**Background**

We build imaging equipment for equine hospitals. A horse that must lie down for CT needs a general anaesthetic, and waking from it is a danger to the animal and its handlers. We want a robotic CT scanner that takes its pictures while the horse stands, lightly sedated, and moves its X-ray sources and detectors round it. We plan 12 scanners a year. The moving structure is to be our own design, so that we hold the drawings and spares. Standard components may be bought.

**Goals**

- Round a leg, gather views over 190 degrees (half a turn plus the beam's spread) within 30 seconds.
- Look through the trunk from two crossing directions without moving the horse, with at least 1.5 m from focal spot to detector.
- Leave a floor lane at least 1.8 m wide between the fixed parts.
- Carry 60 kg at each mounting face, centred 150 mm in front of it, so that heavier imaging units can follow.
- Hold every position when power fails or a stop is pressed. One person must then be able to free the horse.
- Let any motor be changed in the clinic.

**Constraints**

- X-ray tube: housing 150 mm in diameter and 440 mm long, 21 kg. Its collimator weighs 8.5 kg, and its high-voltage hose is 45 mm thick.
- Detector: 43 x 43 cm flat panel, 9.5 kg.
- Mounting faces for the imaging units follow ISO 9409-1.
- Complete scanner, without cabinets and generators: at most 2.2 t on the clinic's concrete floor.
- Supply: 400 V three-phase. A battery-backed 24 V rail is available from our cabinets.
- Indoor use, with hair and dust in the air. No oil may drip on the animal's side.

## Design

**Getting round a horse that stands on four legs**

The leg scan sets the layout. A source and a detector must travel round one leg while the other three stay where they are. A ring would have to open and close round the leg. A C-shaped frame with a 1.5 m opening keeps source and panel aligned, but its back must swing through half a turn, and the belly or another leg is in the way. So source and panel each get an arm of their own, and the controller keeps them aligned.

One pair would have to cover all 190 degrees. Two pairs start 90 degrees apart. If each turned 96 degrees about the leg, they would cover only 90 + 96 = 186, so each turns 102, for 90 + 102 = 192 in all. For the crossing beams in the trunk, each panel faces the other source. That makes four arms, two with panels and two with tubes. In 20 seconds a pair then turns at 5.1 degrees a second, which is slow for any robot joint. Accuracy will be the difficulty, and speed won't.

The arms stand at the corners of a rough square, with the horse between the two rows. At their closest the rows are 2,583 mm apart, and a base's feet reach at most 267 mm from its axis, so the lane is at least 2,583 - 2 x 267 = 2,049 mm. The middle of the square lies 1.8 to 2.0 m from each first axis, which fixes the reach. I take a shoulder offset of 175, a lower arm of 900, an elbow offset of 175 and a forearm of 960. Stretched, that is 175 + 900 + 976 = 2,051 mm to the wrist centre. In the trunk pose the two beams are about 1.75 and 2.1 m long.

**Holding 60 kg at arm's length**

Six axes are the fewest that place a head freely. Axis 2 has the hardest work. The payload alone takes 60 x 9.81 x 2.161 m = 1,272 N m, and with the arm's own weight I estimate up to 3,670 N m, still to be tested. A cycloidal reducer of 185 to 1, rated 3,720 N m, is meant to take it. The 13 N m motor of axes 1 and 3 would give only 13 x 185 x 0.92 = 2,213 N m there, so axis 2 has a larger one of 26 N m. At 0.92 efficiency it gives 4,425 N m. If the whole train manages only 0.78, it gives 3,752 N m, a margin of 2%. The reducer's rating leaves 1%.

Axis 3 holds 740 N m of payload and some 450 N m of arm by my mass estimates, against 1,600 N m. Axis 1 is upright and lifts no weight. Its 13 N m motor drives 153 to 1 and gives 1,830 N m for acceleration.

At axes 4 and 5 the payload asks 60 x 9.81 x 0.285 m = 168 N m, and each is rated 200. One size of small motor, 3 N m, serves all three wrist axes, through 99, 82 and 87.5 to 1. Axis 6 is rated 105 N m. Its worst head is the hanging panel, about 20 kg at no more than 0.29 m, or 57 N m.

I could put the wrist motors in the wrist. That shortens the gear trains but puts three motors beside the horse, and their weight at the far end of axis 2. They go into the elbow instead. A 25 mm drive tube and a 15 mm shaft inside it carry axes 5 and 6 through the forearm to bevel gears. The price is that the wrist axes turn each other, and the controller must make up for it. An eccentric sets the play of each last spur stage.

Axis 1 should turn half a turn each way. A fixed stop post 28 mm thick would catch the 36 mm stop pin about 9 degrees early. So the post is a dog that slides 39 mm each way in a slot, and the hard stop comes 2 degrees past half a turn.

**Iron, aluminium and 48 arms a year**

Twelve scanners need 48 of each main casting. That is too few for dies and enough for patterns, so the large pieces are sand-cast with a little over one degree of draft and 3 mm of stock on machined faces. Hollow pieces need openings that carry their cores. Base, turning frame, lower arm and forearm tube are ductile iron for stiffness. Elbow, gear cover and wrist are A356 aluminium, because they load axis 2 at a long lever and count towards the 2.2 t.

Gears are hobbed from 16MnCr5 and case-hardened. Shafts without teeth are 42CrMo4 with ground seats. A gear works supplies the bevel pairs lapped. Reducers, bearings, seals, brakes, resolvers and frameless stators and rotors are bought. The motor housings are our own: turned shields, a sawn extrusion and a laser-cut lid.

**Two kinds of head**

Every arm ends in an ISO 9409-1-100-6-M8 flange, and each head starts with a 15 mm milled adapter plate. The tube lies in two saddles with caps, and a dowel in each saddle fixes its roll and place. The panels hang on frames of 40 x 40 slotted aluminium profile. A welded frame would be stiffer, but profile can be cut again when a panel changes. The high panel's rails lie 250 mm below the level of the flange axis, and the low panel's lie level with it. A 2 mm polycarbonate window covers each panel.

**Stops, cables and oil**

Each motor has a spring-applied brake that needs 24 V to open. On axis 2 it holds 35 x 185 = 6,475 N m. Six buttons on the base's connector box open one brake each from the battery-backed rail. An arm sinks when brake 2 or 3 opens, and a head tips when brake 4, 5 or 6 does, so the person at the button must prop it first or let it down in short steps. That could crush horse or handler, so contactors in the cabinet short the windings of motors 2 to 6 while their drives are off, to slow the fall. The sinking speed has to be worked out.

The harness rises through a 62 mm bore in axis 1 and climbs the outside of the lower arm in two sleeves, where it can be changed. The high-voltage hose has no room beside these cables and runs outside in lined holders. Hose and panel lead limit axes 4 and 6 to about half a turn each way from the trunk pose. Lip seals keep the oil of elbow and wrist out of the forearm.

**Putting it together**

Motors are built first, on the bench. The turning frame gets its reducers and motors and goes on the base, where nine M16 screws hold it from below. The wrist joins the forearm and gear cover, these close the elbow, and the whole upper arm bolts to the lower. On site, two guide sleeves in the floor locate each base. Motors 1 and 2 stand in the open. Motors 3 to 6 lie behind one cover with eight screws.

**Check against the brief**

- 190 degrees within 30 s: met by the paths, with 192 in 20 s; to be tested for path accuracy and for room beside the other legs.
- Trunk from two directions, 1.5 m: met, with 1.75 and 2.1 m. Halfway along the beam a 43 cm panel sees only about 215 mm, so the trunk is covered in part. Whether that is enough is still to be asked of the buyer.
- Lane of 1.8 m: met, 2.05 m between the feet.
- 60 kg at 150 mm: met at axes 4 and 5 (168 of 200 N m). Axis 2 isn't shown to carry it, since its margin is only about 1%, on estimated masses and without acceleration. Its load must be worked out again from weighed parts, then tested; if it is over, the upper arm must get lighter or the reducer larger. Today's source head is about 36 kg.
- Holding without power: met by the brake ratings, with 6,475 N m against 3,670 on axis 2, 3,120 against 1,190 on axis 3 and 410 against 168 on axis 5, the weakest of the wrist. Freeing the horse: missed so far. It isn't safe until a sinking arm or tipping head is surely slowed, and is then to be tried with real handlers.
- Motor change in the clinic: the layout gives access to each motor; to be tried, with the arm propped and the oil drained where a pinion runs in it.
- ISO 9409-1 faces: met, with six M8 on a 100 mm circle and a 63 mm recess.
- 2.2 t: I estimate 1.89 t; to be weighed.
- 400 V supply: met, since all motors are rated for 400 V.
- No dripping oil: seals at every moving joint; to be tested.
- Hair and dust: seals, glands and a gasket guard gears, motors and connector box. The elbow cover's four vents are open and need screens, which aren't drawn yet; how warm the motors then run is to be measured.

Small shrinkage voids may remain in the elbow cover's 4 mm skin and in the forearm tube. That stays open: I will cut up first castings to see, and where there are voids, the feeding of the casting must change before release.

The model that follows doesn't settle these points yet. Next:

1. Work out and try how gently a loaded arm or head comes down at the button. This holds up the release.
2. Work out the load on axis 2 again from weighed parts, then test it. This holds up the release too.
3. Draw the screens for the elbow cover's vents, and measure how warm the motors run behind them.

design.py (build123d, millimetres) builds the pieces and their assembly, and ends with product, the parts list, where each made piece names the folder of its shop programs. Its other words: bodies: what moves as one, the first standing still; joins: how the copies of a body hold; joints: a tree, each at 0 in the pose drawn; stops: copies that meet at the end of a range; couples: gears, screws, belts and cables; cables: drawn only; order: each copy with the way it comes from, and how far; show: about six seconds of the product at work; stands: false if it is held, hung or bolted down; mounted: what a wall, door or bench holds; yearly: how many are made in a year; spec: the ratings, loads, sizes and flows of such a product; drives: what moves each axis; tools: tool points with their payload; tolerances: datums, sizes and fits that matter, by piece. Part 1 of 5:

FILE: design.py
"""Robotic CT scanner for the standing horse: four six-axis arms, two X-ray sources, two flat panel detectors."""

import functools
import math
from collections import defaultdict, namedtuple

from build123d import *


# ---------------------------------------------------------------- Axes and stations
# On every link x points forward, y to the left and z up, with the lower arm upright and the forearm level.
SHOULDER_X, SHOULDER_Z = 175, 495  # axis 2, from the foot of axis 1
LOWER_ARM = 900  # axis 2 to axis 3
OFFSET = 175  # axis 3 to axis 4
FOREARM = 960  # axis 3 to the wrist centre
HAND = 135  # wrist centre to the tool flange
RANGES = [(-180, 180), (-90, 150), (-180, 75), (-400, 400), (-125, 120), (-400, 400)]
SPEEDS = [175, 175, 175, 250, 250, 360]
PAYLOAD = 60
Station = namedtuple("Station", "x y heading angles")
STATIONS = {
    "front left": Station(-1350, -1335, 49.5, (-8.5, 17.5, -43.5, -65, 46.5, 99.5)),
    "front right": Station(1277, -1271, 128.5, (12, 34, 29.5, -45, -67.5, -115)),
    "rear left": Station(-1303, 1312, 0, (-27.5, 28, 47, -28.5, -76.5, -128)),
    "rear right": Station(1329, 1473, 180, (18.5, 13, -36, -39, 27.5, 80.5)),
}

# ---------------------------------------------------------------- Shop sizes
STOCK = 3  # left on cast faces that are machined
DRAFT = 0.022  # a little over one degree
LEAD = 0.5  # lead-in chamfer
SLIP = 0.04  # play of a pilot; each is gauged, and set by the tool's offset
TIGHT = 0.03  # interference of a pressed gear
GRIP, LARGE_GRIP = 0.01, 0.024  # interference of a bearing's inner ring on its shaft: k5, and m5 from 60 across
SHRUNK = 0.08  # interference of what is fitted warm: a thin hub, the cable tube, a large ring in aluminium
BOND = 0.06  # play of a bonded seat
FLOAT = 0.04  # play of a seat in which a bearing's outer ring slides
BACKLASH, FINE = 0.08, 0.02  # taken off a tooth: of axis 1, and of the wrist, whose flanks a gear works grinds after hardening; that is left out of the programs
THROW = 0.5  # of the eccentrics that set the last spur stage of each wrist axis to 0.01 of play
SHIM = 0.5  # each shim is picked at assembly, in steps of 0.02
PITCH = {3: 0.5, 4: 0.7, 5: 0.8, 6: 1, 8: 1.25, 10: 1.5, 12: 1.75, 16: 2, 24: 3}
CLEARANCE = {3: 3.4, 4: 4.5, 5: 5.5, 6: 6.6, 8: 9, 10: 11, 12: 13.5, 16: 17.5}
HEAD = {3: 5.5, 4: 7, 5: 8.5, 6: 10, 8: 13, 10: 16, 12: 18, 16: 24}  # ISO 4762
COUNTERBORE = {3: 6.5, 4: 8, 5: 9.5, 6: 11, 8: 14, 10: 17.5, 12: 20, 16: 26}

# ---------------------------------------------------------------- Bought units
Bearing = namedtuple("Bearing", "name bore d width grams")
BEARINGS = {
    "6001": Bearing("BEARING 6001", 12, 28, 8, 22),
    "6002": Bearing("BEARING 6002", 15, 32, 9, 30),
    "6003": Bearing("BEARING 6003", 17, 35, 10, 39),
    "6005": Bearing("BEARING 6005", 25, 47, 12, 80),
    "6204": Bearing("BEARING 6204", 20, 47, 14, 106),
    "6205": Bearing("BEARING 6205", 25, 52, 15, 128),
    "6206": Bearing("deep groove ball bearing 6206, 30 x 62 x 16", 30, 62, 16, 200),
    "NA4901": Bearing("needle roller bearing NA4901, 12 x 24 x 13", 12, 24, 13, 28),
    "NA4902": Bearing("needle roller bearing NA4902, 15 x 28 x 13", 15, 28, 13, 36),
    "NKIA5903": Bearing("needle roller and angular ball bearing NKIA5903, 17 x 30 x 18", 17, 30, 18, 56),
    "61812": Bearing("thin section ball bearing 61812, 60 x 78 x 10", 60, 78, 10, 110),
    "32920": Bearing("taper roller bearing 32920, 100 x 140 x 25", 100, 140, 25, 1150),
    "32907DB": Bearing("taper roller bearing 32907, matched pair back to back with spacers, 35 x 55 x 32", 35, 55, 32, 270),
}
Seal = namedtuple("Seal", "bore d width")
TUBE_SEAL, SPINDLE_SEAL, TILT_SEAL, OUTPUT_SEAL = Seal(70, 90, 10), Seal(115, 145, 12), Seal(60, 75, 7), Seal(40, 52, 7)
DRIVE_TUBE_SEAL, DRIVE_SHAFT_SEAL = Seal(25, 40, 7), Seal(15, 22, 5)  # they keep the oil of elbow and wrist out of the forearm
PINION_NEEDLES = Bearing("drawn cup needle bearing HK1512, 15 x 21 x 12", 15, 21, 12, 11)
Wave = namedtuple("Wave", "d bore sheet height newtons")
WAVE_SPRINGS = {"6204": Wave(46.6, 39.2, 0.6, 2.2, 90), "6001": Wave(27.6, 23, 0.3, 1.4, 40)}  # behind a motor's rear bearing
Washer = namedtuple("Washer", "kind bore d thick")
WASHERS = {
    "Large washer M4": Washer("large washer ISO 7093", 4.3, 12, 1),
    "Large washer M6": Washer("large washer ISO 7093", 6.4, 18, 1.6),
    "Shim 15x21": Washer("shim ring", 15.1, 21, SHIM),
    "Shim 17x21": Washer("shim ring", 17.1, 21, SHIM),
    "Shim 22x28": Washer("shim ring", 22, 27.9, SHIM),
    "Shim 25x31": Washer("shim ring", 25.1, 31, SHIM),
    "Thrust washer 15x21": Washer("bronze thrust washer", 15.1, 21, 1.5),
    "Thrust washer 24x42": Washer("bronze thrust washer", 24.2, 42, 1),
}
Pin = namedtuple("Pin", "d length sunk head")  # sunk: the round shank, pressed home to its hole's bottom; head: across the lands
DIAMOND_PINS = {"5x12": Pin(5, 12, 8, 4.98), "6x16": Pin(6, 16, 10, 5.95), "8x16": Pin(8, 16, 9, 7.97)}
DIAMOND_GRIP = 0.02  # interference of the shank, p6, in its reamed hole
DIAMOND = (0.8, 1.4)  # the diagonals of a head's four flanks, in diameters

# Cycloidal reducers; depths are measured from the output face toward the motor.
Reducer = namedtuple("Reducer", "ratio rated carrier length body case flange_d flange pcd count screw out_pcd out_angles out_screw bore grams")
REDUCER_1 = Reducer(34, 1960, 260, 100, 280, (10, 90), 347, (35, 55), 316, 16, 12, 195, range(20, 360, 40), 16, 104, 44000)
REDUCER_2 = Reducer(185, 3720, 250, 125, 284, (12, 100), 325, (50, 75), 304, 16, 12, 224, [*range(180, 361, 15), 67.5, 82.5, 97.5, 112.5], 12, 42, 44000)
REDUCER_3 = Reducer(156, 1600, 180, 92, 208, (6, 68), 244, (17, 37), 226, 12, 10, 140, [*range(0, 181, 18), 252, 270, 288], 10, 38, 20000)

# Servo motors; lengths are measured from the mounting face toward the lid. bored: how much wider the stator's seat is than the extrusion's bore. lead: a phase wire of 4, 2.5 or 0.5 mm2, and the hole for three.
Motor = namedtuple("Motor", "width corner length pilot pilot_h pcd screw flange rear shield lid tie tie_pcd tie_angle seal front back front_z stator bored air hub stack coil brake resolver nose torque holds lead")
MOTORS = {
    "Large": Motor(155, 38, 245, 130, 4, 184, 10, 22, 180, 15, 5, 5, 157, 27, Seal(30, 47, 7), "6206", "6204", 9, 146, 10, 104, 44, (28, 128), 11, (112, 35, 24, 5), (52, 16, 12), (28, 58), 26, 35, (3.6, 9)),
    "Medium": Motor(130, 34, 242, 110, 4, 150, 8, 22, 180, 15, 5, 5, 130, 27, Seal(25, 40, 7), "6205", "6204", 10, 115, 4, 70, 36, (38, 128), 10, (92, 35, 24, 5), (52, 16, 12), (24, 53), 13, 20, (2.8, 7)),
    "Small": Motor(80, 22, 172, 60, 3, 92, 5, 12, 125, 10, 5, 4, 76, 25, Seal(17, 30, 7), "6003", "6001", 8, 68, 4, 42, 22, (28, 86), 7, (52, 26, 15, 3), (37, 14, 8), (10, 8), 3, 5, (1.6, 4)),
}
GLANDS, GLAND_Y = {"Cable gland": (16, 19, 10.5), "Power gland": (20, 24, 13.5)}, 14  # thread, across the flats, bore
CAP_PLATES = {"Gland plate": ("+X", (54, 40), [(y, z) for y in (-22, 22) for z in (-16, 16)]), "Terminal cover": ("-X", (58, 26), [(-19, 0), (19, 0)])}  # side of the cap, size, screws
PLATE_T = 2
WINDING_GAP = 3  # beyond a stator's end windings
KEY_W, KEY_H, KEY_L, KEY_SUNK = 8, 7, 32, 4  # DIN 6885 A, on the motor shafts

# Spur and bevel gears
Gear = namedtuple("Gear", "module teeth shift thinned", defaults=(0, FINE))
PINION_1, WHEEL_1 = Gear(2.5, 24, 0, BACKLASH), Gear(2.5, 108, 0, BACKLASH)
MOTOR_PINION, IDLER_WHEEL, DRIVE_WHEEL_5, DRIVE_WHEEL_6 = Gear(1, 12, 0.4), Gear(1, 114, -0.4), Gear(1, 132, -0.4), Gear(1, 96, -0.4)
IDLER_PINION, WHEEL_4 = Gear(1.25, 13, 0.4), Gear(1.25, 136, -0.4)
CHEEK_PINION, CHEEK_WHEEL = Gear(1.5, 13, 0.3), Gear(1.5, 91, -0.3)
# toe: where the teeth begin, as a share of the way from the apex to their heel. At rated torque no pair's flanks bear more than 1400 MPa.
Bevels = namedtuple("Bevels", "pinion wheel toe")
BEVELS = {5: Bevels(Gear(2.5, 15), Gear(2.5, 16), 0.75), 6: Bevels(Gear(2, 12, 0.15), Gear(2, 15, -0.15), 0.67), "output": Bevels(Gear(4, 12, 0.15), Gear(4, 15, -0.15), 0.65)}
STUB_HEX, CROSS_HEX, OUTPUT_HEX = 12, 15.5, 22  # across the flats that drive the wrist's hubs
WHEEL_6_HEX = CROSS_HEX + 0.12  # broached before hardening, so it has play and is bonded


def centres(a, b):
    return a.module * (a.teeth + b.teeth) / 2


def bevel_ratio(pair):
    return BEVELS[pair].wheel.teeth / BEVELS[pair].pinion.teeth


def tip(gear):
    return gear.module * (gear.teeth + 2 + 2 * gear.shift)


def polar(radius, angle, about=(0, 0)):
    return about[0] + radius * math.cos(math.radians(angle)), about[1] + radius * math.sin(math.radians(angle))


# ---------------------------------------------------------------- Base
DECK_Z = 120  # seat of reducer 1
DECK_UNDER = 92
FOOT_ANGLES, FOOT_PCD, FOOT_Z = (40, 130, 230, 320), 460, 24
STUD_L = 46  # what stands above the floor of each M16 anchor
GUIDE_D, GUIDE_H, GUIDE_ANGLES = 25, 10, FOOT_ANGLES[::2]  # two sleeves round opposite anchors locate the base
DRAIN_X, DRAIN_Z, DRAIN_Y, DRAIN_STEP = -46, 100, 198, 124  # gallery from under reducer 1 to its plug in the base's shoulder
BLOCK_X, BLOCK_Y, BLOCK_Z = -325, 140, 182  # the rear block that carries the connector box
DECK_BOSS_PCD, DECK_BOSS_ANGLES = 372, (15, 65, 90, 115, 145, 215, 245, 270, 295, 345)
CABLE_TUBE_D, CABLE_TUBE_SEAT, CABLE_TUBE_BORE, CABLE_TUBE_TOP = 70, 72, 62, 304
# Diameter and place of each cable in that tube
TUBE_WAYS = {"motor 1": (11.5, -3, 8), "motor 2": (13, -3, -8), "resolver 1": (7, -17, 5), "resolver 2": (7, -17, -5), "motor 3": (11.5, 12, -13), "wrist motors": (10, 12, 0), "resolvers": (10, 12, 12), "panel": (8, 23, -6)}
HARNESS_CLAMP_Z = 96
ROOM_X, EARTH_AT = -266, (96, 50)  # back of the room behind the box, and the earth screw on it
BOX_DEPTH, BOX_WALL, BOX_FLANGE = 100, 6, 8
BOX_GASKET, BOX_GAP, SPACER_D = 5, 3.5, 11  # the foam is squeezed by 30% until the box sits on its spacers
BOX_SCREWS = [(y, z) for y in (-129, 129) for z in (18, 150)]
POWER_AT, SIGNAL_AT = (25, 66), (-80, 70)  # connectors on the box's back
BUTTONS = [(y, z) for y in (-90, -60, -30) for z in (118, 142)]
SPARE_AT = (94, 72)  # a blanked way for a customer's cable
HATCH_AT, HATCH, HATCH_SCREWS = (70, 132), (80, 42), [(-33, 0), (33, 0)]

# ---------------------------------------------------------------- Turning frame
FRAME_Z = DECK_Z + REDUCER_1.flange[1]
WHEEL_1_Z, WHEEL_1_W = 232, 20
WHEEL_1_BORE, WHEEL_1_PCD = 92, 110
MOTOR_1_X, MOTOR_1_Z = -centres(PINION_1, WHEEL_1), 315
TUBE_SEAL_Z = 280
HUB_2_Y = -115  # output face of reducer 2
DRUM_Y = HUB_2_Y + REDUCER_2.flange[1]
MOTOR_2_Y = 85
PIN_X, PIN_D, PIN_Z, PIN_L = 208, 36, 215, 75  # stop pin of axis 1
# The pin pushes a dog along a slot at the base's rear, so that axis 1 stops 2 degrees past half a turn each way
DOG_D, DOG_FOOT, DOG_TRAVEL, DOG_PLAY = 28, 48, 39, 0.4
DOG_Z, KEEPER_Z, KEEPER_T, DOG_TOP = 116, 128, 8, 158
KEEPER, KEEPER_SCREWS = (-238, -152, -82, 82), [(x, y) for x in (-228, -162) for y in (-72, 72)]
TIE_R, TIED_Z, TIE_LUG_Z, TIE_LUGS = 200, 232, 256, (219, 236)  # where the harness is tied round the bowl

# ---------------------------------------------------------------- Lower arm
ARM_R2, ARM_R3 = 142, 100  # its two ends
ARM_INNER, ARM_PARTING, ARM_CREASE, ARM_OUTER = -146, -156, -180, -222
ARM_PANEL, ARM_PANEL_Z = -124, (250, 715)
ARM_WALL = 8
HUB_3_Y = -125  # output face of reducer 3
ARM_SEAT = -145  # where the screw heads bear
ARM_WINDOWS = (450, 645)
ARM_OVALS = [(94, 150, 64), (844, 104, 48)]  # level, width, height of each
ARM_BOSSES = [(x, z) for x in (-58, 58) for z in (205, 508)]
ARM_BOSS_Y = ARM_OUTER - 8
ARM_CLAMPS = (150, 785)
BUMPERS_2, BUMPERS_3 = [(-72, 220), (72, 220)], [(-58, 745), (58, 745)]
BUMPER_2, BUMPER_3 = (52, 50, 70), (46, 46, 24)
CLAMP_SPAN, CLAMP_TOE, CLAMP_W, CLAMP_H, CLAMP_T, CLAMP_BAND = 80, 9, 54, 28, 2, 24  # screws, room for the liner, sheet
SLEEVE_D, SLEEVE_X = 22, 12
LINER_T, LINER_SQUEEZE = 20, 1
LEFT_CLAMP_WAYS = {"resolver 1": -20, "motor 1": -8, "motor 2": 7, "resolver 2": 20}
LINERS = {"Sleeve liner": [(SLEEVE_D, -SLEEVE_X), (SLEEVE_D, SLEEVE_X)], "Cable liner": [(TUBE_WAYS[name][0], x) for name, x in LEFT_CLAMP_WAYS.items()]}

# ---------------------------------------------------------------- Elbow
SIDE_Y, ELBOW_PARTING = -115, -91
BOSS_3_Y = HUB_3_Y + REDUCER_3.flange[1]
MOTOR_3_Y = -16
WALL_X, CHAMBER_X, CASE_X, NOSE_X = 78, 93, 170, 300  # motor seats, gear chamber's floor, joint with the gear cover, end of the nose
CASE_OUTLINE = [(-97, 58), (-97, 327), (180, 321), (180, 182), (88, 62)]
CASE_SCREWS = [(-78, 305), (-5, 308), (160, 301), (164, 192), (84, 84), (-78, 80)]
CASE_DOWELS = [(118, 306), (0, 72)]  # a diamond pin and a round dowel
CASE_COVER_X = 198
COVER_WALL, GATE_Y = 4, 226  # beyond GATE_Y the rim is level, and stands clear where the gate is ground off
COVER_SCREWS, COVER_SEAT_X = [(172, 290), (172, 200), (244, 72), (244, -72), (160, -108), (40, -117)], 62
REAR_COVER_SCREWS, REAR_LUG_X, REAR_SEAT_X = [(-72, 298), (-72, 135)], -140, -154
HARNESS_HOLE, HARNESS_HOLE_D = (165, 100), 56
PLUGS_3 = [(0, 84), (0, -84)]  # fill and drain of axis 3
CASE_DRAIN = (138, 35, 61)
LEFT_BOSSES = [(104, 306), (104, 224)]
GUIDE_AT = (-20, 28)  # the clamp that leads the harness under the forearm
IDLER_ANGLE = 55
IDLER_AT = polar(centres(IDLER_PINION, WHEEL_4), IDLER_ANGLE, (0, OFFSET))
IDLER_NEEDLES, IDLER_ECCENTRIC_D, PROUD = BEARINGS["NA4901"], 34, 0.1  # a ring that washers hold down stands proud
IDLER_D, IDLER_END = 14, CASE_X + 1 + IDLER_NEEDLES.width
IDLER_CLAMP = polar(IDLER_ECCENTRIC_D / 2 + 3.5, IDLER_ANGLE, IDLER_AT)
PINION_NEEDLES_X = 107  # in a boss that steadies the long pinion of axis 5
GEAR_W = 12
# For each wrist motor: its wheel, that wheel's axis, the way from there to the motor, and where the wheel's teeth begin
Train = namedtuple("Train", "wheel axis angle x")
TRAINS = {4: Train(IDLER_WHEEL, IDLER_AT, 0, 96), 5: Train(DRIVE_WHEEL_5, (0, OFFSET), -30, 128), 6: Train(DRIVE_WHEEL_6, (0, OFFSET), 115, 112)}
WRIST_MOTORS = {axis: polar(centres(MOTOR_PINION, t.wheel), t.angle, t.axis) for axis, t in TRAINS.items()}
WHEEL_4_X, WHEEL_4_W, WHEEL_4_PCD = 146, 22, 78
SPINDLE_X, FRONT_BEARING_X = 172, 258
SPACER_T = 2  # the ring behind the rear cone is ground to suit, for 0.04 of preload on the pair
LAMP_AT, LAMP_SCREWS = (240, 130, 300), [(118, 272), (142, 272)]

# ---------------------------------------------------------------- Forearm and wrist
COLLAR_X, TUBE_X, WRIST_X = 302, 322, 805  # spindle's collar, forearm tube's two ends
COLLAR_D, COLLAR_PCD, TUBE_PILOT = 168, 140, 112
FLARE = [(100, 0), (98, 44), (60, 75), (0, 76)]  # a quarter of the octagon at the wrist
WRIST_SCREWS, WRIST_SCREW_X = [(y, z) for y in (-30, -10, 10, 30) for z in (-67, 67)], 825
CARRIER_D, CARRIER_X = 88, 840  # the pilot ring between forearm and wrist, with the drive tube's front bearing
DRIVE_TUBE_D, DRIVE_TUBE_BORE, DRIVE_SHAFT_D = 25, 16, 15
BUSH_D, BUSH_L = 17, 15
APEX_X = FOREARM - centres(CHEEK_PINION, CHEEK_WHEEL)  # where the bevel gears' axes cross
DRIVE_TUBE_X, DRIVE_SHAFT_X = (TRAINS[5].x + 9, APEX_X - 26), (CHAMBER_X - 9, APEX_X - 20)
CARRIER_SEAL_X, CARRIER_SCREWS = 815, [(-28, 0), (28, 0)]
THRUST_X = APEX_X - 17  # back of the bevel pinion of axis 6, which bears on that of axis 5
CHEEK_R, SLOT_Y, POCKET_Y, CHEEK_Y = 82, 44, 62, 86
CHEEK_GEAR_Y, CHEEK_GEAR_W, CROSS_BEARING_Y = 66, 18, 36
NEEDLES, THRUST_NEEDLES = BEARINGS["NA4902"], BEARINGS["NKIA5903"]  # beside each bevel gear of the wrist
ECCENTRIC_D, ECCENTRIC_Y, ECCENTRIC_PIN = 45, (34, 65), (-18, 0)  # round a cheek pinion's two bearings, with a pin from one to the other
ECCENTRIC_CLAMP_X, CUP_H = APEX_X - 27.5, 12.5
COVER_TAIL = (-122, 48)
TAIL_SCREWS = [(COVER_TAIL[0] + 12, z) for z in (12 - COVER_TAIL[1], COVER_TAIL[1] - 12)]
SIDE_SCREWS = [polar(76.5, a) for a in (-80, 0, 80)] + TAIL_SCREWS  # from the wrist centre
SIDE_DOWELS = [(-68, -45), (-68, 45)]
SIDE_COVER_T, SIDE_DOME = 18, 26
BARREL_R, BARREL_Y, TRUNNION_PILOT, TRUNNION_PCD = 44, 42, 36, 46
TRUNNION_SCREWS, SLEEVE_SCREWS = ([polar(TRUNNION_PCD / 2, side * a) for a in angles for side in (-1, 1)] for angles in ((40, 110, 145), (40, 140)))
TRUNNION_DOWELS = [polar(24, a) for a in (75, 180, 285)]  # their holes go right through the wheel, and guide the reamer into the tilt body
TILT_NOSE_R, TILT_FACE_X, TILT_NOSE_X = 36, 33.5, 69  # the output housing lies between the two, on its shim
OUTPUT_PILOT = math.ceil(BEVELS["output"].wheel.module * (BEVELS["output"].wheel.teeth + 1.5))  # lets the bevel wheel's tips pass
OUTPUT_BEARING, OUTPUT_BEARING_X = BEARINGS["32907DB"], 34
CAP_X = OUTPUT_BEARING_X + OUTPUT_BEARING.width
CAP_SCREWS = [(y, z) for y in (-36, 36) for z in (-23, 23)]
CAP_T = 6
NECK_D, NECK_PCD = 40, 27
NECK_DOWELS = [polar(15, a) for a in (30, 210)]
FLANGE_D, FLANGE_T, FLANGE_PCD, FLANGE_RECESS, FLANGE_RECESS_H = 125, 15, 100, 63, 6  # ISO 9409-1-100-6-M8
FLANGE_ANGLES = range(30, 360, 60)

# ---------------------------------------------------------------- Heads: x out of the flange, the beam along z
ADAPTER_T, ADAPTER_H = 15, 124
PROFILE, SLOT_FLOOR, SLOT_LIP = 40, 12.5, 4.3  # 40 x 40 profile, slot 8
RAIL_Y, RAIL_L = 160, 400
HIGH_RAIL_Z, TALL_POST, SHORT_POST, POST_STEP, CROSSBAR_Z, STUB_POST = -250, 445, 285, 150, -20, 130
ADAPTER_SCREW_Z = 40
PANEL, TRAY_H, TRAY_T, WINDOW_T = 469, 35, 2, 2
HIGH_PANEL_X, LOW_PANEL_X = 185, 275
PANEL_SCREW_X = 100
WINDOW_SCREW, WINDOW_HOLE = 220, 3.8  # M3 screws so far apart need wide holes
JUNCTION = (140, 220, 18)
SOURCE_X, SOURCE_D, SOURCE_L, SADDLE_Y, SADDLE_T, SADDLE_H = 185, 150, 440, 112, 20, 104
COLLIMATOR, PORT_Z = (270, 180, 150), -100
HOSE_D, HOLDER_H, HOLDER_STUD = 45, 48, 10
HOLDER_SEATS = {"adapter": ("-X", (-SADDLE_Y - SADDLE_T / 2, 0, ADAPTER_T / 2)), "forearm": ("+Y", (786, 99, 30)), "elbow": ("+Z", (125, -25, 325.5))}  # for the hose of a source


# ================================================================ Sketches and features that many pieces use
WAYS = {"+X": (1, 0, 0), "-X": (-1, 0, 0), "+Y": (0, 1, 0), "-Y": (0, -1, 0), "+Z": (0, 0, 1), "-Z": (0, 0, -1)}
BACK = {"+X": "-X", "-X": "+X", "+Y": "-Y", "-Y": "+Y", "+Z": "-Z", "-Z": "+Z"}
Holes = namedtuple("Holes", "way spots d depth thread length sink reamed", defaults=(0, 0, None, False))  # way: out of the metal; sink: (diameter, height) above the spot
Seat = namedtuple("Seat", "way at d depth stock hole", defaults=(0, STOCK + 2, 0))  # a round face or bore; stock: above it; hole: what is open already
Flat = namedtuple("Flat", "way at size stock corner", defaults=(STOCK + 2, 10))  # a rectangular face or pocket
Blank = namedtuple("Blank", "outside bore", defaults=((),))  # contours of a turned piece, as (diameter, z)


def facing(way, at=(0, 0, 0)):
    return Plane(at, x_dir=(0, 1, 0) if "X" in way else (1, 0, 0), z_dir=WAYS[way])


def on(axis, level, points):
    """Points in space from points on a face square to the axis."""
    return [Vector({"X": (level, a, b), "Y": (a, level, b), "Z": (a, b, level)}[axis]) for a, b in points]


def ring(pcd, angles, about=(0, 0)):
    return [polar(pcd / 2, a, about) for a in angles]


def spaced(count, first=0):
    return [first + 360 * k / count for k in range(count)]


def quartered(quarter):
    """A whole outline from the quarter that runs from +x to +y."""
    half = [*quarter, *((-x, y) for x, y in quarter[::-1] if x)]
    return [*half, *((x, -y) for x, y in half[::-1] if y)]


def inset(points, by):
    """A polygon with all its sides moved inward."""
    corners = [Vector(p) for p in points]
    turn = math.copysign(1, sum(a.cross(b).Z for a, b in zip(corners, corners[1:] + corners[:1])))
    normals = [Vector(0, 0, turn).cross((b - a).normalized()) for a, b in zip(corners, corners[1:] + corners[:1])]
    return [tuple(p + (m + n) * (by / (1 + m.dot(n))))[:2] for p, m, n in zip(corners, normals[-1:] + normals, normals)]


def rounded(points, radius=0):
    """A closed outline; a corner's own radius may follow its two coordinates."""
    corners, edges = [Vector(p[0], p[1]) for p in points], []
    ends = []
    for k, p in enumerate(corners):
        r = points[k][2] if len(points[k]) > 2 else radius
        a, b = (corners[k - 1] - p).normalized(), (corners[(k + 1) % len(corners)] - p).normalized()
        half = math.radians(a.get_angle(b)) / 2
        ends.append((p + a * (r / math.tan(half)), p + (a + b).normalized() * (r / math.sin(half) - r), p + b * (r / math.tan(half))) if r else (p,))
    for this, following in zip(ends, ends[1:] + ends[:1]):
        edges += [Edge.make_three_point_arc(*this)] if len(this) > 1 else []
        edges.append(Edge.make_line(this[-1], following[0]))
    return Wire(edges)


def belt(*circles):
    """The outline that a belt takes round circles (x, y, radius), listed anticlockwise."""
    normals = [math.degrees(math.atan2(b[1] - a[1], b[0] - a[0]) - math.acos((a[2] - b[2]) / math.dist(a[:2], b[:2]))) for a, b in zip(circles, circles[1:] + circles[:1])]
    edges = []
    for c, following, start, end in zip(circles, circles[1:] + circles[:1], normals[-1:] + normals, normals):
        edges.append(Edge.make_three_point_arc(polar(c[2], start, c), polar(c[2], start + (end - start) % 360 / 2, c), polar(c[2], end, c)))
        edges.append(Edge.make_line(polar(c[2], end, c), polar(following[2], end, following)))
    return Wire(edges)


def box_outline(x0, x1, y0, y1):
    return [(x0, y0), (x1, y0), (x1, y1), (x0, y1)]


def hex_outline(across):
    return rounded(ring(across / math.cos(math.radians(30)), spaced(6)))


def level(axis, at):
    """The plane square to an axis, on which points read (y, z), (x, z) or (x, y)."""
    return {"X": Plane.YZ.offset(at), "Y": Plane.XZ.offset(-at), "Z": Plane.XY.offset(at)}[axis]


def lofted(axis, *sections):
    """A solid through outlines (level, wire) square to an axis."""
    return Solid.make_loft([level(axis, at) * wire for at, wire in sections], ruled=True)


def prism(axis, start, end, wire):
    return Solid.extrude(level(axis, start) * Face(wire), Vector(WAYS["+" + axis]) * (end - start))


def drafted(axis, start, end, points, radius, slope=DRAFT):
    """A rounded polygon that narrows from start to end."""
    by = abs(end - start) * slope
    return lofted(axis, (start, rounded(points, radius)), (end, rounded(inset(points, by), max(radius - by, 1))))


def turned(axis, contour, about=(0, 0)):
    """A solid of revolution from corners (diameter, level) or (diameter, level, radius)."""
    section = Plane.XZ * Face(rounded([(p[0] / 2, *p[1:]) for p in contour]))
    return facing("+" + axis, on(axis, 0, [about])[0]) * Solid.revolve(section, 360, Axis.Z)


def rod(axis, d, start, end, about=(0, 0), end_d=None):
    return turned(axis, [(0, start), (d, start), (end_d or d, end), (0, end)], about)


def hexagon(across, start, end):
    return prism("Z", start, end, hex_outline(across))


def contour(start, sections, inside):
    """Corners of a stepped contour from sections (diameter, end) or (diameter, end, chamfer); corners that stand out are chamfered."""
    corners, way = [], 1 if inside else -1
    for k, (d, end, *own) in enumerate(sections):
        edge = (own[0] if own else LEAD) * bool(d)
        before, after = (sections[j][0] if 0 <= j < len(sections) else way * 1000 for j in (k - 1, k + 1))
        first, last = (min(edge, (n - d) * way / 4) if (n - d) * way > 0 else 0 for n in (before, after))
        corners += [(d + 2 * way * first, start), (d, start + first)] if first else [(d, start)]
        corners += [(d, end - last), (d + 2 * way * last, end)] if last else [(d, end)]
        start = end
    return corners


def shaft(start, *sections):
    return contour(start, sections, False)


def bore(start, *sections):
    return contour(start, sections, True)


def lathed(blank):
    inner = list(blank.bore) or [(0, blank.outside[0][1]), (0, blank.outside[-1][1])]
    return turned("Z", [*blank.outside, *inner[::-1]])


def tapped(way, spots, size, length, depth=None, pitch=None):
    pitch = pitch or PITCH[size]
    return Holes(way, spots, round(size - pitch + 0.01, 1), depth or length + 3 * pitch, (size, pitch), length)


def cleared(way, spots, size, depth, sunk=0):
    return Holes(way, spots, CLEARANCE[size], depth, sink=(COUNTERBORE[size], sunk) if sunk else None)


def plugged(way, spots, depth, sunk=10):
    return Holes(way, spots, 14.5, depth, (16, 1.5), depth, (24, sunk))


def dowelled(way, spots, d, depth):
    return Holes(way, spots, d, depth, reamed=True)


def drained(way, at, depth):
    """The thread of a taper plug."""
    return tapped(way, [Vector(at)], 16, depth, depth, 1.5)


def marked(way, *spots):
    """Dots that line up across a joint when its axis is at zero"""
    return Holes(way, [Vector(at) for at in spots], 3, 2.5)


def holder_thread(name, length=HOLDER_STUD + 3):
    way, at = HOLDER_SEATS[name]
    return tapped(way, [Vector(at)], 8, length)


def cutter(cut):
    """What one machined feature takes away, about its own z."""
    if isinstance(cut, Flat):
        return prism("Z", 0, cut.stock, rounded(box_outline(-cut.size[0] / 2, cut.size[0] / 2, -cut.size[1] / 2, cut.size[1] / 2), cut.corner))
    if isinstance(cut, Seat):
        mouth = [(cut.d, -cut.depth), (cut.d, -LEAD), (cut.d + 2 * LEAD, 0)] if cut.depth and not cut.stock else [(cut.d, -cut.depth), (cut.d, cut.stock)]
        return turned("Z", [(0, -cut.depth), *mouth, (0, cut.stock)])
    wide = cut.thread[0] if cut.thread else cut.d
    shank = [(cut.d, -cut.depth), (cut.d, -cut.length), (wide, -cut.length)] if cut.thread and cut.length < cut.depth else [(wide, -cut.depth)]
    head = [(wide, 0), (cut.sink[0], 0), cut.sink] if cut.sink else [(wide, 1)]
    return turned("Z", [(0, -cut.depth), *shank, *head, (0, head[-1][1])])


def machined(cuts):
    """The solids that a table of faces, seats and holes takes away."""
    return [facing(cut.way, at) * cutter(cut) for cut in cuts.values() for at in (cut.spots if isinstance(cut, Holes) else [cut.at])]


def gap_outline(gear):
    """The gap between two involute teeth, about +x."""
    pitch, pressure = gear.module * gear.teeth / 2, math.radians(20)
    base, root, top = pitch * math.cos(pressure), pitch - gear.module * (1.25 - gear.shift), tip(gear) / 2 + 0.1
    thick = gear.module * (math.pi / 2 + 2 * gear.shift * math.tan(pressure)) - gear.thinned

    def flank(radius, side):
        roll = math.acos(min(base / radius, 1))
        return polar(radius, side * (180 / gear.teeth - math.degrees(thick / 2 / pitch + math.tan(pressure) - pressure - math.tan(roll) + roll)))

    low = max(base, root)
    edges = [Edge.make_three_point_arc(*(flank(r, side) for r in (low, (low + top) / 2, top))) for side in (-1, 1)]
    over = [flank(top, -1), (top + 0.5, 0), flank(top, 1)]
    under = [flank(low, -1), *([flank(root, -1), flank(root, 1)] if root < base else []), flank(low, 1)]
    return Wire(edges + [Edge.make_line(a, b) for line in (over, under) for a, b in zip(line, line[1:])])


def all_round(gear, gap):
    """A gear's gaps; a tooth points along +x."""
    return [Rot(0, 0, a) * gap for a in spaced(gear.teeth, 180 / gear.teeth)]


def faceted(facets, by, radius):
    """A convex body with rounded edges between facets (point, outward normal), each moved in by a wall."""
    body = Solid.make_box(1000, 1000, 1000, Plane((-500, -500, -500)))
    for point, normal in facets:
        body = body.split(Plane(point, z_dir=normal).offset(-by), Keep.BOTTOM)
    return body.fillet(radius - by, body.edges())


# ================================================================ Base and connector box
@functools.cache
def base_outside():
    foot = lambda reach, half: rounded(box_outline(150, reach, -half, half), 8)
    block = lambda x, y: rounded([(BLOCK_X, -y, 0), (x, -y), (x, y), (BLOCK_X, y, 0)], 10)
    with BuildPart() as base:
        add(turned("Z", [(0, -STOCK), (472, -STOCK), (460, 92, 10), (420, 112, 10), (296, 117), (286, DECK_Z + 4), (0, DECK_Z + 4)]))
        add(lofted("Z", (-STOCK, block(-140, BLOCK_Y)), (100, block(-143, BLOCK_Y - 2.5))))
        ears = lofted("Z", (90, block(-222, BLOCK_Y - 2.3)), (BLOCK_Z - 22, block(-234, BLOCK_Y - 4)), (BLOCK_Z, block(-242, BLOCK_Y - 24)))
        add(ears - rod("Z", 490, 80, BLOCK_Z + 1, end_d=520))  # the saddle lets the stop pin pass
        for angle in FOOT_ANGLES:
            add(Rot(0, 0, angle) * lofted("Z", (-STOCK, foot(262, 52)), (FOOT_Z + 4, foot(260, 51)), (111, foot(222, 47))))
            add(Rot(0, 0, angle) * drafted("Z", 125, FOOT_Z + 2, box_outline(196, 300, -39, 39), 10, 0.04), mode=Mode.SUBTRACT)
        for x, y in ring(DECK_BOSS_PCD, DECK_BOSS_ANGLES):
            add(rod("Z", 30, 105, DECK_Z, (x, y), 26))
        add(drafted("Z", 95, KEEPER_Z + STOCK, inset(box_outline(ROOM_X + 8, *KEEPER[1:]), -2), 12))  # pad of the stop dog
    return base.part


@functools.cache
def base_room():
    with BuildPart() as room:
        add(turned("Z", [(0, -30), (444, -30), (436, 84, 8), (404, 100, 8), (270, 102, 6), (250, DECK_UNDER - STOCK), (0, DECK_UNDER - STOCK)]))
        for angle in FOOT_ANGLES:
            add(Rot(0, 0, angle) * drafted("Z", 110, -31, box_outline(182, 300, -53, 53), 16), mode=Mode.SUBTRACT)
        add(lofted("Y", *((y, rounded(box_outline(DRAIN_X - 17, DRAIN_X + 17, z, 120), 8)) for y, z in ((100, DECK_UNDER - STOCK), (230, 80)))), mode=Mode.SUBTRACT)  # rib round the gallery
        add(rod("Z", CABLE_TUBE_D - 2 * STOCK, 80, DECK_Z + 25))
        add(prism("X", -270, -150, rounded(box_outline(-80, 80, 12, 86), 14)))  # tunnel for the harness
        add(prism("X", BLOCK_X - 5, ROOM_X, rounded(box_outline(-112, 112, 12, 160), 14)))
    return room.part


BASE_CUTS = {
    "floor face": Seat("-Z", (0, 0, 0), 560, hole=340),
    "rear foot": Flat("-Z", (-270, 0, 0), (150, 2 * BLOCK_Y + 24)),
    "face for the reducer screws": Seat("-Z", (0, 0, DECK_UNDER), 236, hole=60),
    "cable tube seat": Seat("-Z", (0, 0, DECK_UNDER), CABLE_TUBE_SEAT, DECK_Z - DECK_UNDER + 1, 0, 60),
    "reducer screws": cleared("-Z", on("Z", DECK_UNDER, ring(REDUCER_1.out_pcd, REDUCER_1.out_angles)), REDUCER_1.out_screw, 34),
    "reducer seat": Seat("+Z", (0, 0, DECK_Z + 4), REDUCER_1.carrier + SLIP, 4, 0, 68),
    "floor bolts": Holes("+Z", on("Z", FOOT_Z, ring(FOOT_PCD, FOOT_ANGLES)), 18.5, FOOT_Z + 1, sink=(40, 4)),
    "deck holes": Holes("+Z", on("Z", DECK_Z, ring(DECK_BOSS_PCD, DECK_BOSS_ANGLES[::2])), 6.6, 24),
    "box screws": tapped("-X", on("X", BLOCK_X, BOX_SCREWS), 6, 14),
    "earth screw": tapped("-X", on("X", ROOM_X, [EARTH_AT]), 6, 12),
    **{f"guide sleeve seat {k + 1}": Seat("-Z", at, GUIDE_D + SLIP, GUIDE_H + 1, 0, 18) for k, at in enumerate(on("Z", 0, ring(FOOT_PCD, GUIDE_ANGLES)))},
    "keeper face": Flat("+Z", ((KEEPER[0] + KEEPER[1]) / 2, 0, KEEPER_Z), (KEEPER[1] - KEEPER[0] + 5, KEEPER[3] - KEEPER[2] + 5), corner=12),
    "slot of the stop dog": Flat("+Z", (-PIN_X, 0, DOG_Z), (DOG_FOOT + DOG_PLAY, DOG_FOOT + 2 * DOG_TRAVEL), KEEPER_Z - DOG_Z, DOG_FOOT / 2),
    "keeper screws": tapped("+Z", on("Z", KEEPER_Z, KEEPER_SCREWS), 8, 14),
    "drain mouth": Holes("+Y", [Vector(DRAIN_X, DRAIN_Y + 28, DRAIN_Z)], 22, 28),
    "drain plug": tapped("+Y", [Vector(DRAIN_X, DRAIN_Y, DRAIN_Z)], 16, 13, DRAIN_Y - DRAIN_STEP, 1.5),
    "drain gallery": Holes("+Y", [Vector(DRAIN_X, DRAIN_STEP, DRAIN_Z)], 10, DRAIN_STEP),
    "drain hole": Holes("+Z", [Vector(DRAIN_X, 8, DECK_Z)], 8, DECK_Z - DRAIN_Z),
    "zero mark": marked("+Z", (PIN_X - 8, 0, 113)),  # under the stop pin
}


def make_base():
    with BuildPart() as base:
        add(base_outside())
        add(base_room(), mode=Mode.SUBTRACT)
        add(machined(BASE_CUTS), mode=Mode.SUBTRACT)
        for hole in (BASE_CUTS["drain mouth"], BASE_CUTS["drain plug"]):  # the drills' points
            end = hole.spots[0].Y - hole.depth
            add(turned("Y", [(0, end), (hole.d, end), (0, end - 0.3 * hole.d)], (DRAIN_X, DRAIN_Z)), mode=Mode.SUBTRACT)
    return base.part


def keeper_sketch():
    with BuildSketch() as keeper:
        add(Face(rounded(box_outline(*KEEPER), 10)))
        with Locations((-PIN_X, 0)):
            SlotCenterToCenter(2 * DOG_TRAVEL + 1, DOG_D + 1, rotation=90, mode=Mode.SUBTRACT)
        with Locations(*KEEPER_SCREWS):
            Circle(CLEARANCE[8] / 2, mode=Mode.SUBTRACT)
    return keeper.sketch


def make_sheet(sketch, thickness):
    with BuildPart() as plate:
        extrude(sketch, thickness, dir=(0, 0, 1))
    return plate.part


def plate_sketch(size, screws, screw, holes=()):
    """A cover with round corners; holes are (diameter, place)."""
    with BuildSketch() as plate:
        RectangleRounded(*size, 4)
        for d, at in [*((CLEARANCE[screw], at) for at in screws), *holes]:
            with Locations(at):
                Circle(d / 2, mode=Mode.SUBTRACT)
    return plate.sketch


def hatch_sketch():
    return plate_sketch(HATCH, HATCH_SCREWS, 4)


BOX_X = BLOCK_X - BOX_GAP
BOX_BACK = BOX_X - BOX_DEPTH
BOX_RIM = [(-138, 6), (138, 6), (138, 160), (117, BLOCK_Z), (-117, BLOCK_Z), (-138, 160)]
BOX_BODY = [(-121, 9), (121, 9), (121, 158), (104, 178), (-104, 178), (-121, 158)]
BOARD_X = BOX_X - 52
BOARDS = {"Measurement board": ((52, 128), (80, 54)), "Brake board": ((-58, 128), (80, 54))}  # middle and screw spacing
BOARD_SCREWS = {name: [(y + sy * w / 2, z + sz * h / 2) for sy in (-1, 1) for sz in (-1, 1)] for name, ((y, z), (w, h)) in BOARDS.items()}
POWER_SCREWS = [(POWER_AT[0] + y, POWER_AT[1] + z) for y in (-41.5, 41.5) for z in (-16, 16)]  # size 10 B housing, 83 x 32


@functools.cache
def box_outside():
    with BuildPart() as box:
        add(drafted("X", BOX_X + STOCK, BOX_X - BOX_FLANGE, BOX_RIM, 6))
        add(drafted("X", BOX_X, BOX_BACK - 2, BOX_BODY, 8))
        add(drafted("X", BOX_BACK + 10, BOX_BACK - 18, [(-117, 158), (117, 158), (102, 175.5), (-102, 175.5)], 2))  # hood over the brake buttons
    return box.part


@functools.cache
def box_room():
    with BuildPart() as room:
        add(drafted("X", BOX_X + STOCK + 1, BOX_BACK + BOX_WALL, inset(BOX_BODY, BOX_WALL), 8))
        for spot in sum(BOARD_SCREWS.values(), []):
            add(rod("X", 15, BOX_BACK, BOARD_X + 1.5, spot, 11), mode=Mode.SUBTRACT)
    return room.part


BOX_CUTS = {
    "gasket face": Flat("+X", (BOX_X, 0, 94), (300, 200)),
    **{f"{name.lower()} boss {k + 1}": Seat("+X", (BOARD_X, *spot), 24, stock=3) for name, spots in BOARD_SCREWS.items() for k, spot in enumerate(spots)},
    "board screws": tapped("+X", on("X", BOARD_X, sum(BOARD_SCREWS.values(), [])), 3, 8),
    "box screws": Holes("-X", on("X", BOX_X - BOX_FLANGE, BOX_SCREWS), CLEARANCE[6], BOX_FLANGE + 4),
    "connector face": Flat("-X", (BOX_BACK, 0, 76), (264, 160), 3),
    "power inlet": Flat("-X", (BOX_BACK + BOX_WALL + 1, *POWER_AT), (64, 32), BOX_WALL + 2, 6),
    "power inlet screws": tapped("-X", on("X", BOX_BACK, POWER_SCREWS), 4, BOX_WALL + 1, BOX_WALL + 1),
    "signal inlet": tapped("-X", on("X", BOX_BACK, [SIGNAL_AT]), 20, BOX_WALL + 1, BOX_WALL + 1, 1.5),
    "brake buttons": tapped("-X", on("X", BOX_BACK, BUTTONS), 12, BOX_WALL + 1, BOX_WALL + 1, 1),
    "spare way": tapped("-X", on("X", BOX_BACK, [SPARE_AT]), 20, BOX_WALL + 1, BOX_WALL + 1, 1.5),
    "hatch": Flat("-X", (BOX_BACK + BOX_WALL + 1, *HATCH_AT), (HATCH[0] - 28, HATCH[1] - 16), BOX_WALL + 2, 6),
    "hatch screws": tapped("-X", on("X", BOX_BACK, [(HATCH_AT[0] + y, HATCH_AT[1] + z) for y, z in HATCH_SCREWS]), 4, BOX_WALL + 1, BOX_WALL + 1),
}


def make_connector_box():
    with BuildPart() as box:
        add(box_outside())
        add(box_room(), mode=Mode.SUBTRACT)
        add(machined(BOX_CUTS), mode=Mode.SUBTRACT)
    return box.part


# ================================================================ Turning frame
AXIS_2 = (SHOULDER_X, SHOULDER_Z)
PEDESTAL = [(-80, 262), (150, 204), (236, 222), (334, 412), (175, 560), (22, 590), (-76, 462)]
FRAME_BOSSES = [(50, 70, 596), (44, 82, 488), (-38, 70, 488), (-150, 90, 280), (178, 80, 612)]
FRAME_CLAMPS = {"left": ((-20, 60, 424), 0), "right": ((10, -194, 248), 55)}  # middle of its seat, and how far it is turned


def clamp_seat(side):
    at, turn = FRAME_CLAMPS[side]
    return facing("+Y" if at[1] > 0 else "-Y", at).location * Rot(0, 0, -turn)


def clamp_screws(side):
    return [(clamp_seat(side) * Pos(x, 0, 0)).position for x in (-CLAMP_SPAN / 2, CLAMP_SPAN / 2)]


@functools.cache
def frame_outside():
    seat = [(-238, 250), (-205, 214), (-70, 214), (-70, MOTOR_1_Z + 2), (-238, MOTOR_1_Z + 2)]
    eye = [(-24, 540), (120, 540), (120, 672), (-24, 646)]
    with BuildPart() as frame:
        add(turned("Z", [(0, FRAME_Z - STOCK), (352, FRAME_Z - STOCK), (378, 262, 30), (316, 294, 30), (0, 302)]))  # bowl
        add(turned("Y", [(0, DRUM_Y - STOCK), (354, DRUM_Y - STOCK, 3), (365, 0), (358, 58, 22), (280, 62, 3), (266, 76, 5), (226, 77, 3), (220, MOTOR_2_Y + STOCK), (0, MOTOR_2_Y + STOCK)], AXIS_2))  # drum
        add(lofted("Y", (-38, rounded(inset(PEDESTAL, 7), 14)), (-30, rounded(inset(PEDESTAL, 0.7), 20)), (0, rounded(PEDESTAL, 20)), (42, rounded(inset(PEDESTAL, 1), 20)), (54, rounded(inset(PEDESTAL, 11), 12))))
        add(lofted("Y", (-25, rounded([(-77, 262), (215, 226), (262, 312), (92, 326), (4, 388), (-74, 386)], 10)), (-72, rounded([(-72, 262), (150, 232), (168, 284), (70, 312), (-4, 380), (-68, 380)], 10)), (-104, rounded([(-60, 262), (110, 244), (120, 276), (60, 290), (-4, 294), (-56, 290)], 8))))  # right buttress, with the back stop of axis 2
        add(lofted("Y", (40, rounded([(-77, 262), (222, 228), (300, 362), (150, 350), (60, 340), (-74, 330)], 14)), (92, rounded([(-70, 262), (166, 236), (208, 306), (130, 320), (56, 314), (-66, 306)], 14)), (140, rounded([(-44, 262), (96, 244), (106, 272), (70, 284), (20, 288), (-40, 286)], 8))))  # left buttress
        add(lofted("Y", (-74, rounded(inset(seat, 7), 4)), (-66, rounded(inset(seat, 0), 5)), (0, rounded(inset(seat, -1.5), 6)), (66, rounded(inset(seat, 0), 5)), (74, rounded(inset(seat, 7), 4))))  # seat of motor 1
        add(lofted("Y", (-11, rounded(inset(eye, 2), 16)), (0, rounded(eye, 18)), (11, rounded(inset(eye, 2), 16))))  # lifting eye
        add(lofted("Y", *((y, belt((8, 604, r), (10, 620, r))) for y, r in ((-12, 17), (0, 15), (12, 17)))), mode=Mode.SUBTRACT)
        add(turned("Z", [(0, PIN_Z - STOCK - 2), (60, PIN_Z - STOCK), (66, 280), (0, 280)], (PIN_X, 0)))
        for x, y, z in FRAME_BOSSES:
            add(rod("Y", 32, 45, y, (x, z), 26))
        for side in FRAME_CLAMPS:
            add(clamp_seat(side) * drafted("Z", -36, 2, box_outline(-52, 52, -15, 15), 10))
        add(lofted("Y", *((y, rounded(box_outline(SHOULDER_X - half, SHOULDER_X + half, 640, top), 4)) for y, half, top in ((-34, 19, 683), (0, 20, 684), (68, 18, 682)))))  # rib over the drum
        for angle in TIE_LUGS:
            x, y = polar(TIE_R + 3, angle)
            add(lofted("Y", *((y + back, rounded(box_outline(x - back / 3, x + 36, TIE_LUG_Z - half, TIE_LUG_Z + half), 2)) for back, half in ((62, 5), (0, 3.5)))))
    return frame.part

@functools.cache
def frame_rooms():
    with BuildPart() as gears:
        add(turned("Z", [(0, 160), (274, 160), (274, 212, 3), (336, 216, 10), (340, 262, 16), (290, TUBE_SEAL_Z - 2, 10), (80, TUBE_SEAL_Z - 2), (80, 320), (0, 320)]))
        add(rod("Z", 84, 224, MOTOR_1_Z + 10, (MOTOR_1_X, 0)))
        add(prism("Y", -24, 160, rounded([(-62, 310), (70, 310), (70, 330), (12, 398), (-62, 398)], 10)))  # way out for the harness
        add(prism("Y", -24, 40, rounded([(-62, 370), (8, 370), (-16, 450), (-18, 512), (-62, 456)], 8)))
    drum = turned("Y", [(0, DRUM_Y - 10), (278, DRUM_Y - 10), (278, -5, 3), (334, -2, 8), (332, 40, 12), (240, 56, 8), (122, 56), (122, MOTOR_2_Y + 10), (0, MOTOR_2_Y + 10)], AXIS_2)
    return gears.part, drum + prism("Y", -22, 36, rounded([(96, 294), (186, 294), (200, 276), (244, 276), (282, 366), (220, 440), (96, 440)], 10))


MOTOR_SCREW_ANGLES = spaced(4, 45)
FRAME_CUTS = {
    "reducer 1 face": Seat("-Z", (0, 0, FRAME_Z), 356, hole=270),
    "reducer 1 pilot": Seat("-Z", (0, 0, FRAME_Z), REDUCER_1.body + SLIP, 42, 0, 270),
    "seal face": Seat("-Z", (0, 0, TUBE_SEAL_Z), 110, stock=3, hole=78),
    "seal seat": Seat("-Z", (0, 0, TUBE_SEAL_Z), TUBE_SEAL.d, TUBE_SEAL.width, 0, 78),
    "reducer 1 screws": tapped("-Z", on("Z", FRAME_Z, ring(REDUCER_1.pcd, spaced(REDUCER_1.count, 11.25))), REDUCER_1.screw, 23),
    "stop pin face": Seat("-Z", (PIN_X, 0, PIN_Z), 48, stock=12),
    "stop pin thread": tapped("-Z", on("Z", PIN_Z, [(PIN_X, 0)]), 24, 36),
    "motor 1 face": Flat("+Z", (MOTOR_1_X - 9, 0, MOTOR_1_Z), (154, 170)),
    "motor 1 pilot": Seat("+Z", (MOTOR_1_X, 0, MOTOR_1_Z), MOTORS["Medium"].pilot + SLIP, 5, 0, 82),
    "motor 1 screws": tapped("+Z", on("Z", MOTOR_1_Z, ring(MOTORS["Medium"].pcd, MOTOR_SCREW_ANGLES, (MOTOR_1_X, 0))), MOTORS["Medium"].screw, 16),
    "reducer 2 face": Seat("-Y", (SHOULDER_X, DRUM_Y, SHOULDER_Z), 358, stock=50, hole=274),
    "reducer 2 pilot": Seat("-Y", (SHOULDER_X, DRUM_Y, SHOULDER_Z), REDUCER_2.body + SLIP, 38, 0, 274),
    "reducer 2 screws": tapped("-Y", on("Y", DRUM_Y, ring(REDUCER_2.pcd, spaced(REDUCER_2.count, 11.25), AXIS_2)), REDUCER_2.screw, 23),
    "motor 2 face": Seat("+Y", (SHOULDER_X, MOTOR_2_Y, SHOULDER_Z), 226, hole=118),
    "motor 2 pilot": Seat("+Y", (SHOULDER_X, MOTOR_2_Y, SHOULDER_Z), MOTORS["Large"].pilot + SLIP, 5, 0, 118),
    "motor 2 screws": tapped("+Y", on("Y", MOTOR_2_Y, ring(MOTORS["Large"].pcd, MOTOR_SCREW_ANGLES, AXIS_2)), MOTORS["Large"].screw, 21),
    "oil plugs": plugged("+Y", [Vector(0, 180, 240), Vector(SHOULDER_X, 73, 375), Vector(FRAME_BOSSES[-1]) - Vector(0, 1, 0)], 26, 30),  # level of axis 1; drain and level of axis 2
    "plate recess": Flat("+Y", (0, 177, 210), (44, 22), 8, 10),
    "tie holes": Holes("+Z", on("Z", TIE_LUG_Z + 4, ring(2 * TIE_R - 14, TIE_LUGS)), 6, 9),
    "zero mark": marked("+X", (SHOULDER_X + 178.5, DRUM_Y + 10, SHOULDER_Z)),
    "boss threads": tapped("+Y", [Vector(at) for at in FRAME_BOSSES[:-1]], 8, HOLDER_STUD + 3),
    "left clamp face": Flat("+Y", FRAME_CLAMPS["left"][0], (124, 44), 2.5),
    "left clamp screws": tapped("+Y", clamp_screws("left"), 6, 10),
    "right clamp face": Seat("-Y", FRAME_CLAMPS["right"][0], 116, stock=2.5),
    "right clamp screws": tapped("-Y", clamp_screws("right"), 6, 10),
}


def make_turning_frame():
    with BuildPart() as frame:
        add(frame_outside())
        add(frame_rooms(), mode=Mode.SUBTRACT)
        add(machined(FRAME_CUTS), mode=Mode.SUBTRACT)
    return frame.part


# ================================================================ Lower arm
def arm_outline(by2, by3=None):
    return belt((0, 0, ARM_R2 - by2), (0, LOWER_ARM, ARM_R3 - (by2 if by3 is None else by3)))


def arm_band(z0, z1, by2, by3, radius):
    """A length of the arm's shank, between two heights."""
    half = lambda z: ARM_R2 - by2 + (ARM_R3 - by3 - ARM_R2 + by2) * z / LOWER_ARM
    return rounded([(-half(z0), z0), (half(z0), z0), (half(z1), z1), (-half(z1), z1)], radius)


def screw_channel(z, way, inner, outer, past):
    """The outline of the horseshoe channel round a hub, in which its screws stand."""
    p = lambda x, h: (x, z + way * h)
    lines = [(p(-outer, 0), p(-outer, -past)), (p(-outer, -past), p(-inner, -past)), (p(-inner, -past), p(-inner, 0))]
    edges = [Edge.make_line(a, b) for a, b in lines] + [Edge.make_three_point_arc(p(-inner, 0), p(0, inner), p(inner, 0))]
    edges += [Edge.make_line((-b[0], b[1]), (-a[0], a[1])) for a, b in lines[::-1]] + [Edge.make_three_point_arc(p(outer, 0), p(0, outer), p(-outer, 0))]
    return Wire(edges)


def arm_window(z, grow=0):
    return rounded(box_outline(-33 - grow, 33 + grow, z - 46 - grow, z + 46 + grow), 27 + grow)


def arm_oval(z, width, depth, grow=0):
    return Pos(0, z) * Wire.make_ellipse(width / 2 + grow, depth / 2 + grow)


@functools.cache
def lower_arm_outside():
    with BuildPart() as arm:
        add(lofted("Y", (ARM_INNER, arm_outline(4)), (ARM_INNER - 4, arm_outline(0.2)), (ARM_PARTING, arm_outline(0)), (ARM_CREASE + 5, arm_outline(0.5)), (ARM_CREASE - 4, arm_outline(5, 4)), (ARM_OUTER + 4, arm_outline(54, 40)), (ARM_OUTER, arm_outline(64, 49))))
        add(lofted("Y", (ARM_INNER - 1, arm_band(*ARM_PANEL_Z, 8, 8, 8)), (ARM_PANEL, arm_band(ARM_PANEL_Z[0] + 4, ARM_PANEL_Z[1] - 4, 48, 36, 8))))  # raised panel on the inner side
        add(rod("Y", 2 * ARM_R2 - 9, ARM_INNER - 1, HUB_2_Y + 4, end_d=2 * ARM_R2 - 12))
        add(rod("Y", 2 * ARM_R3 - 5, ARM_PARTING, HUB_3_Y + 3, (0, LOWER_ARM), 2 * ARM_R3 - 7))
        for z, way, pcd, half in ((0, -1, REDUCER_2.out_pcd, 17), (LOWER_ARM, 1, REDUCER_3.out_pcd, 14)):
            add(lofted("Y", (ARM_PARTING - 1, screw_channel(z, way, pcd / 2 - half, pcd / 2 + half, 18)), (ARM_OUTER - 1, screw_channel(z, way, pcd / 2 - half - 10, pcd / 2 + half + 4, 22))), mode=Mode.SUBTRACT)
        for spot in ARM_BOSSES:
            add(rod("Y", 34, ARM_OUTER + 12, ARM_BOSS_Y, spot, 26))
        for z in ARM_CLAMPS:
            add(lofted("Y", *((y, belt((-CLAMP_SPAN / 2, z, r), (CLAMP_SPAN / 2, z, r))) for y, r in ((ARM_OUTER + 6, 15), (ARM_BOSS_Y, 12)))))
    return arm.part


@functools.cache
def lower_arm_room():
    w, ends = ARM_WALL, (34, LOWER_ARM - 29)
    with BuildPart() as room:
        add(lofted("Y", (ARM_INNER - w, arm_band(*ends, w + 1, w + 1, 12)), (ARM_CREASE + 1, arm_band(*ends, w + 1, w + 1, 12)), (ARM_OUTER + w, arm_band(*ends, 61, 47, 12))))
        add(lofted("Y", (ARM_INNER - w - 1, arm_band(ARM_PANEL_Z[0] + w + 2, ARM_PANEL_Z[1] - w - 2, 16, 16, 8)), (ARM_PANEL - w, arm_band(ARM_PANEL_Z[0] + w + 4, ARM_PANEL_Z[1] - w - 4, 53, 41, 8))))
        add(rod("Y", 150, ARM_SEAT + 8, ARM_OUTER + w + 1, end_d=138))
        for z in ARM_WINDOWS:
            add(prism("Y", ARM_PANEL - w - 2, ARM_PANEL + 5, arm_window(z)))
        for oval in ARM_OVALS:
            add(prism("Y", ARM_OUTER - 5, ARM_OUTER + w + 14, arm_oval(*oval)))
        for spot in ARM_BOSSES + [(x, z) for z in ARM_CLAMPS for x in (-CLAMP_SPAN / 2, CLAMP_SPAN / 2)]:
            add(rod("Y", 30, ARM_OUTER, ARM_OUTER + 15, spot, 22), mode=Mode.SUBTRACT)
        for spot in BUMPERS_2 + BUMPERS_3:
            add(rod("Y", 30, ARM_INNER, ARM_INNER - 22, spot, 22), mode=Mode.SUBTRACT)
    return room.part


HUB_2_SCREWS = ring(REDUCER_2.out_pcd, REDUCER_2.out_angles)
HUB_3_SCREWS = ring(REDUCER_3.out_pcd, REDUCER_3.out_angles, (0, LOWER_ARM))
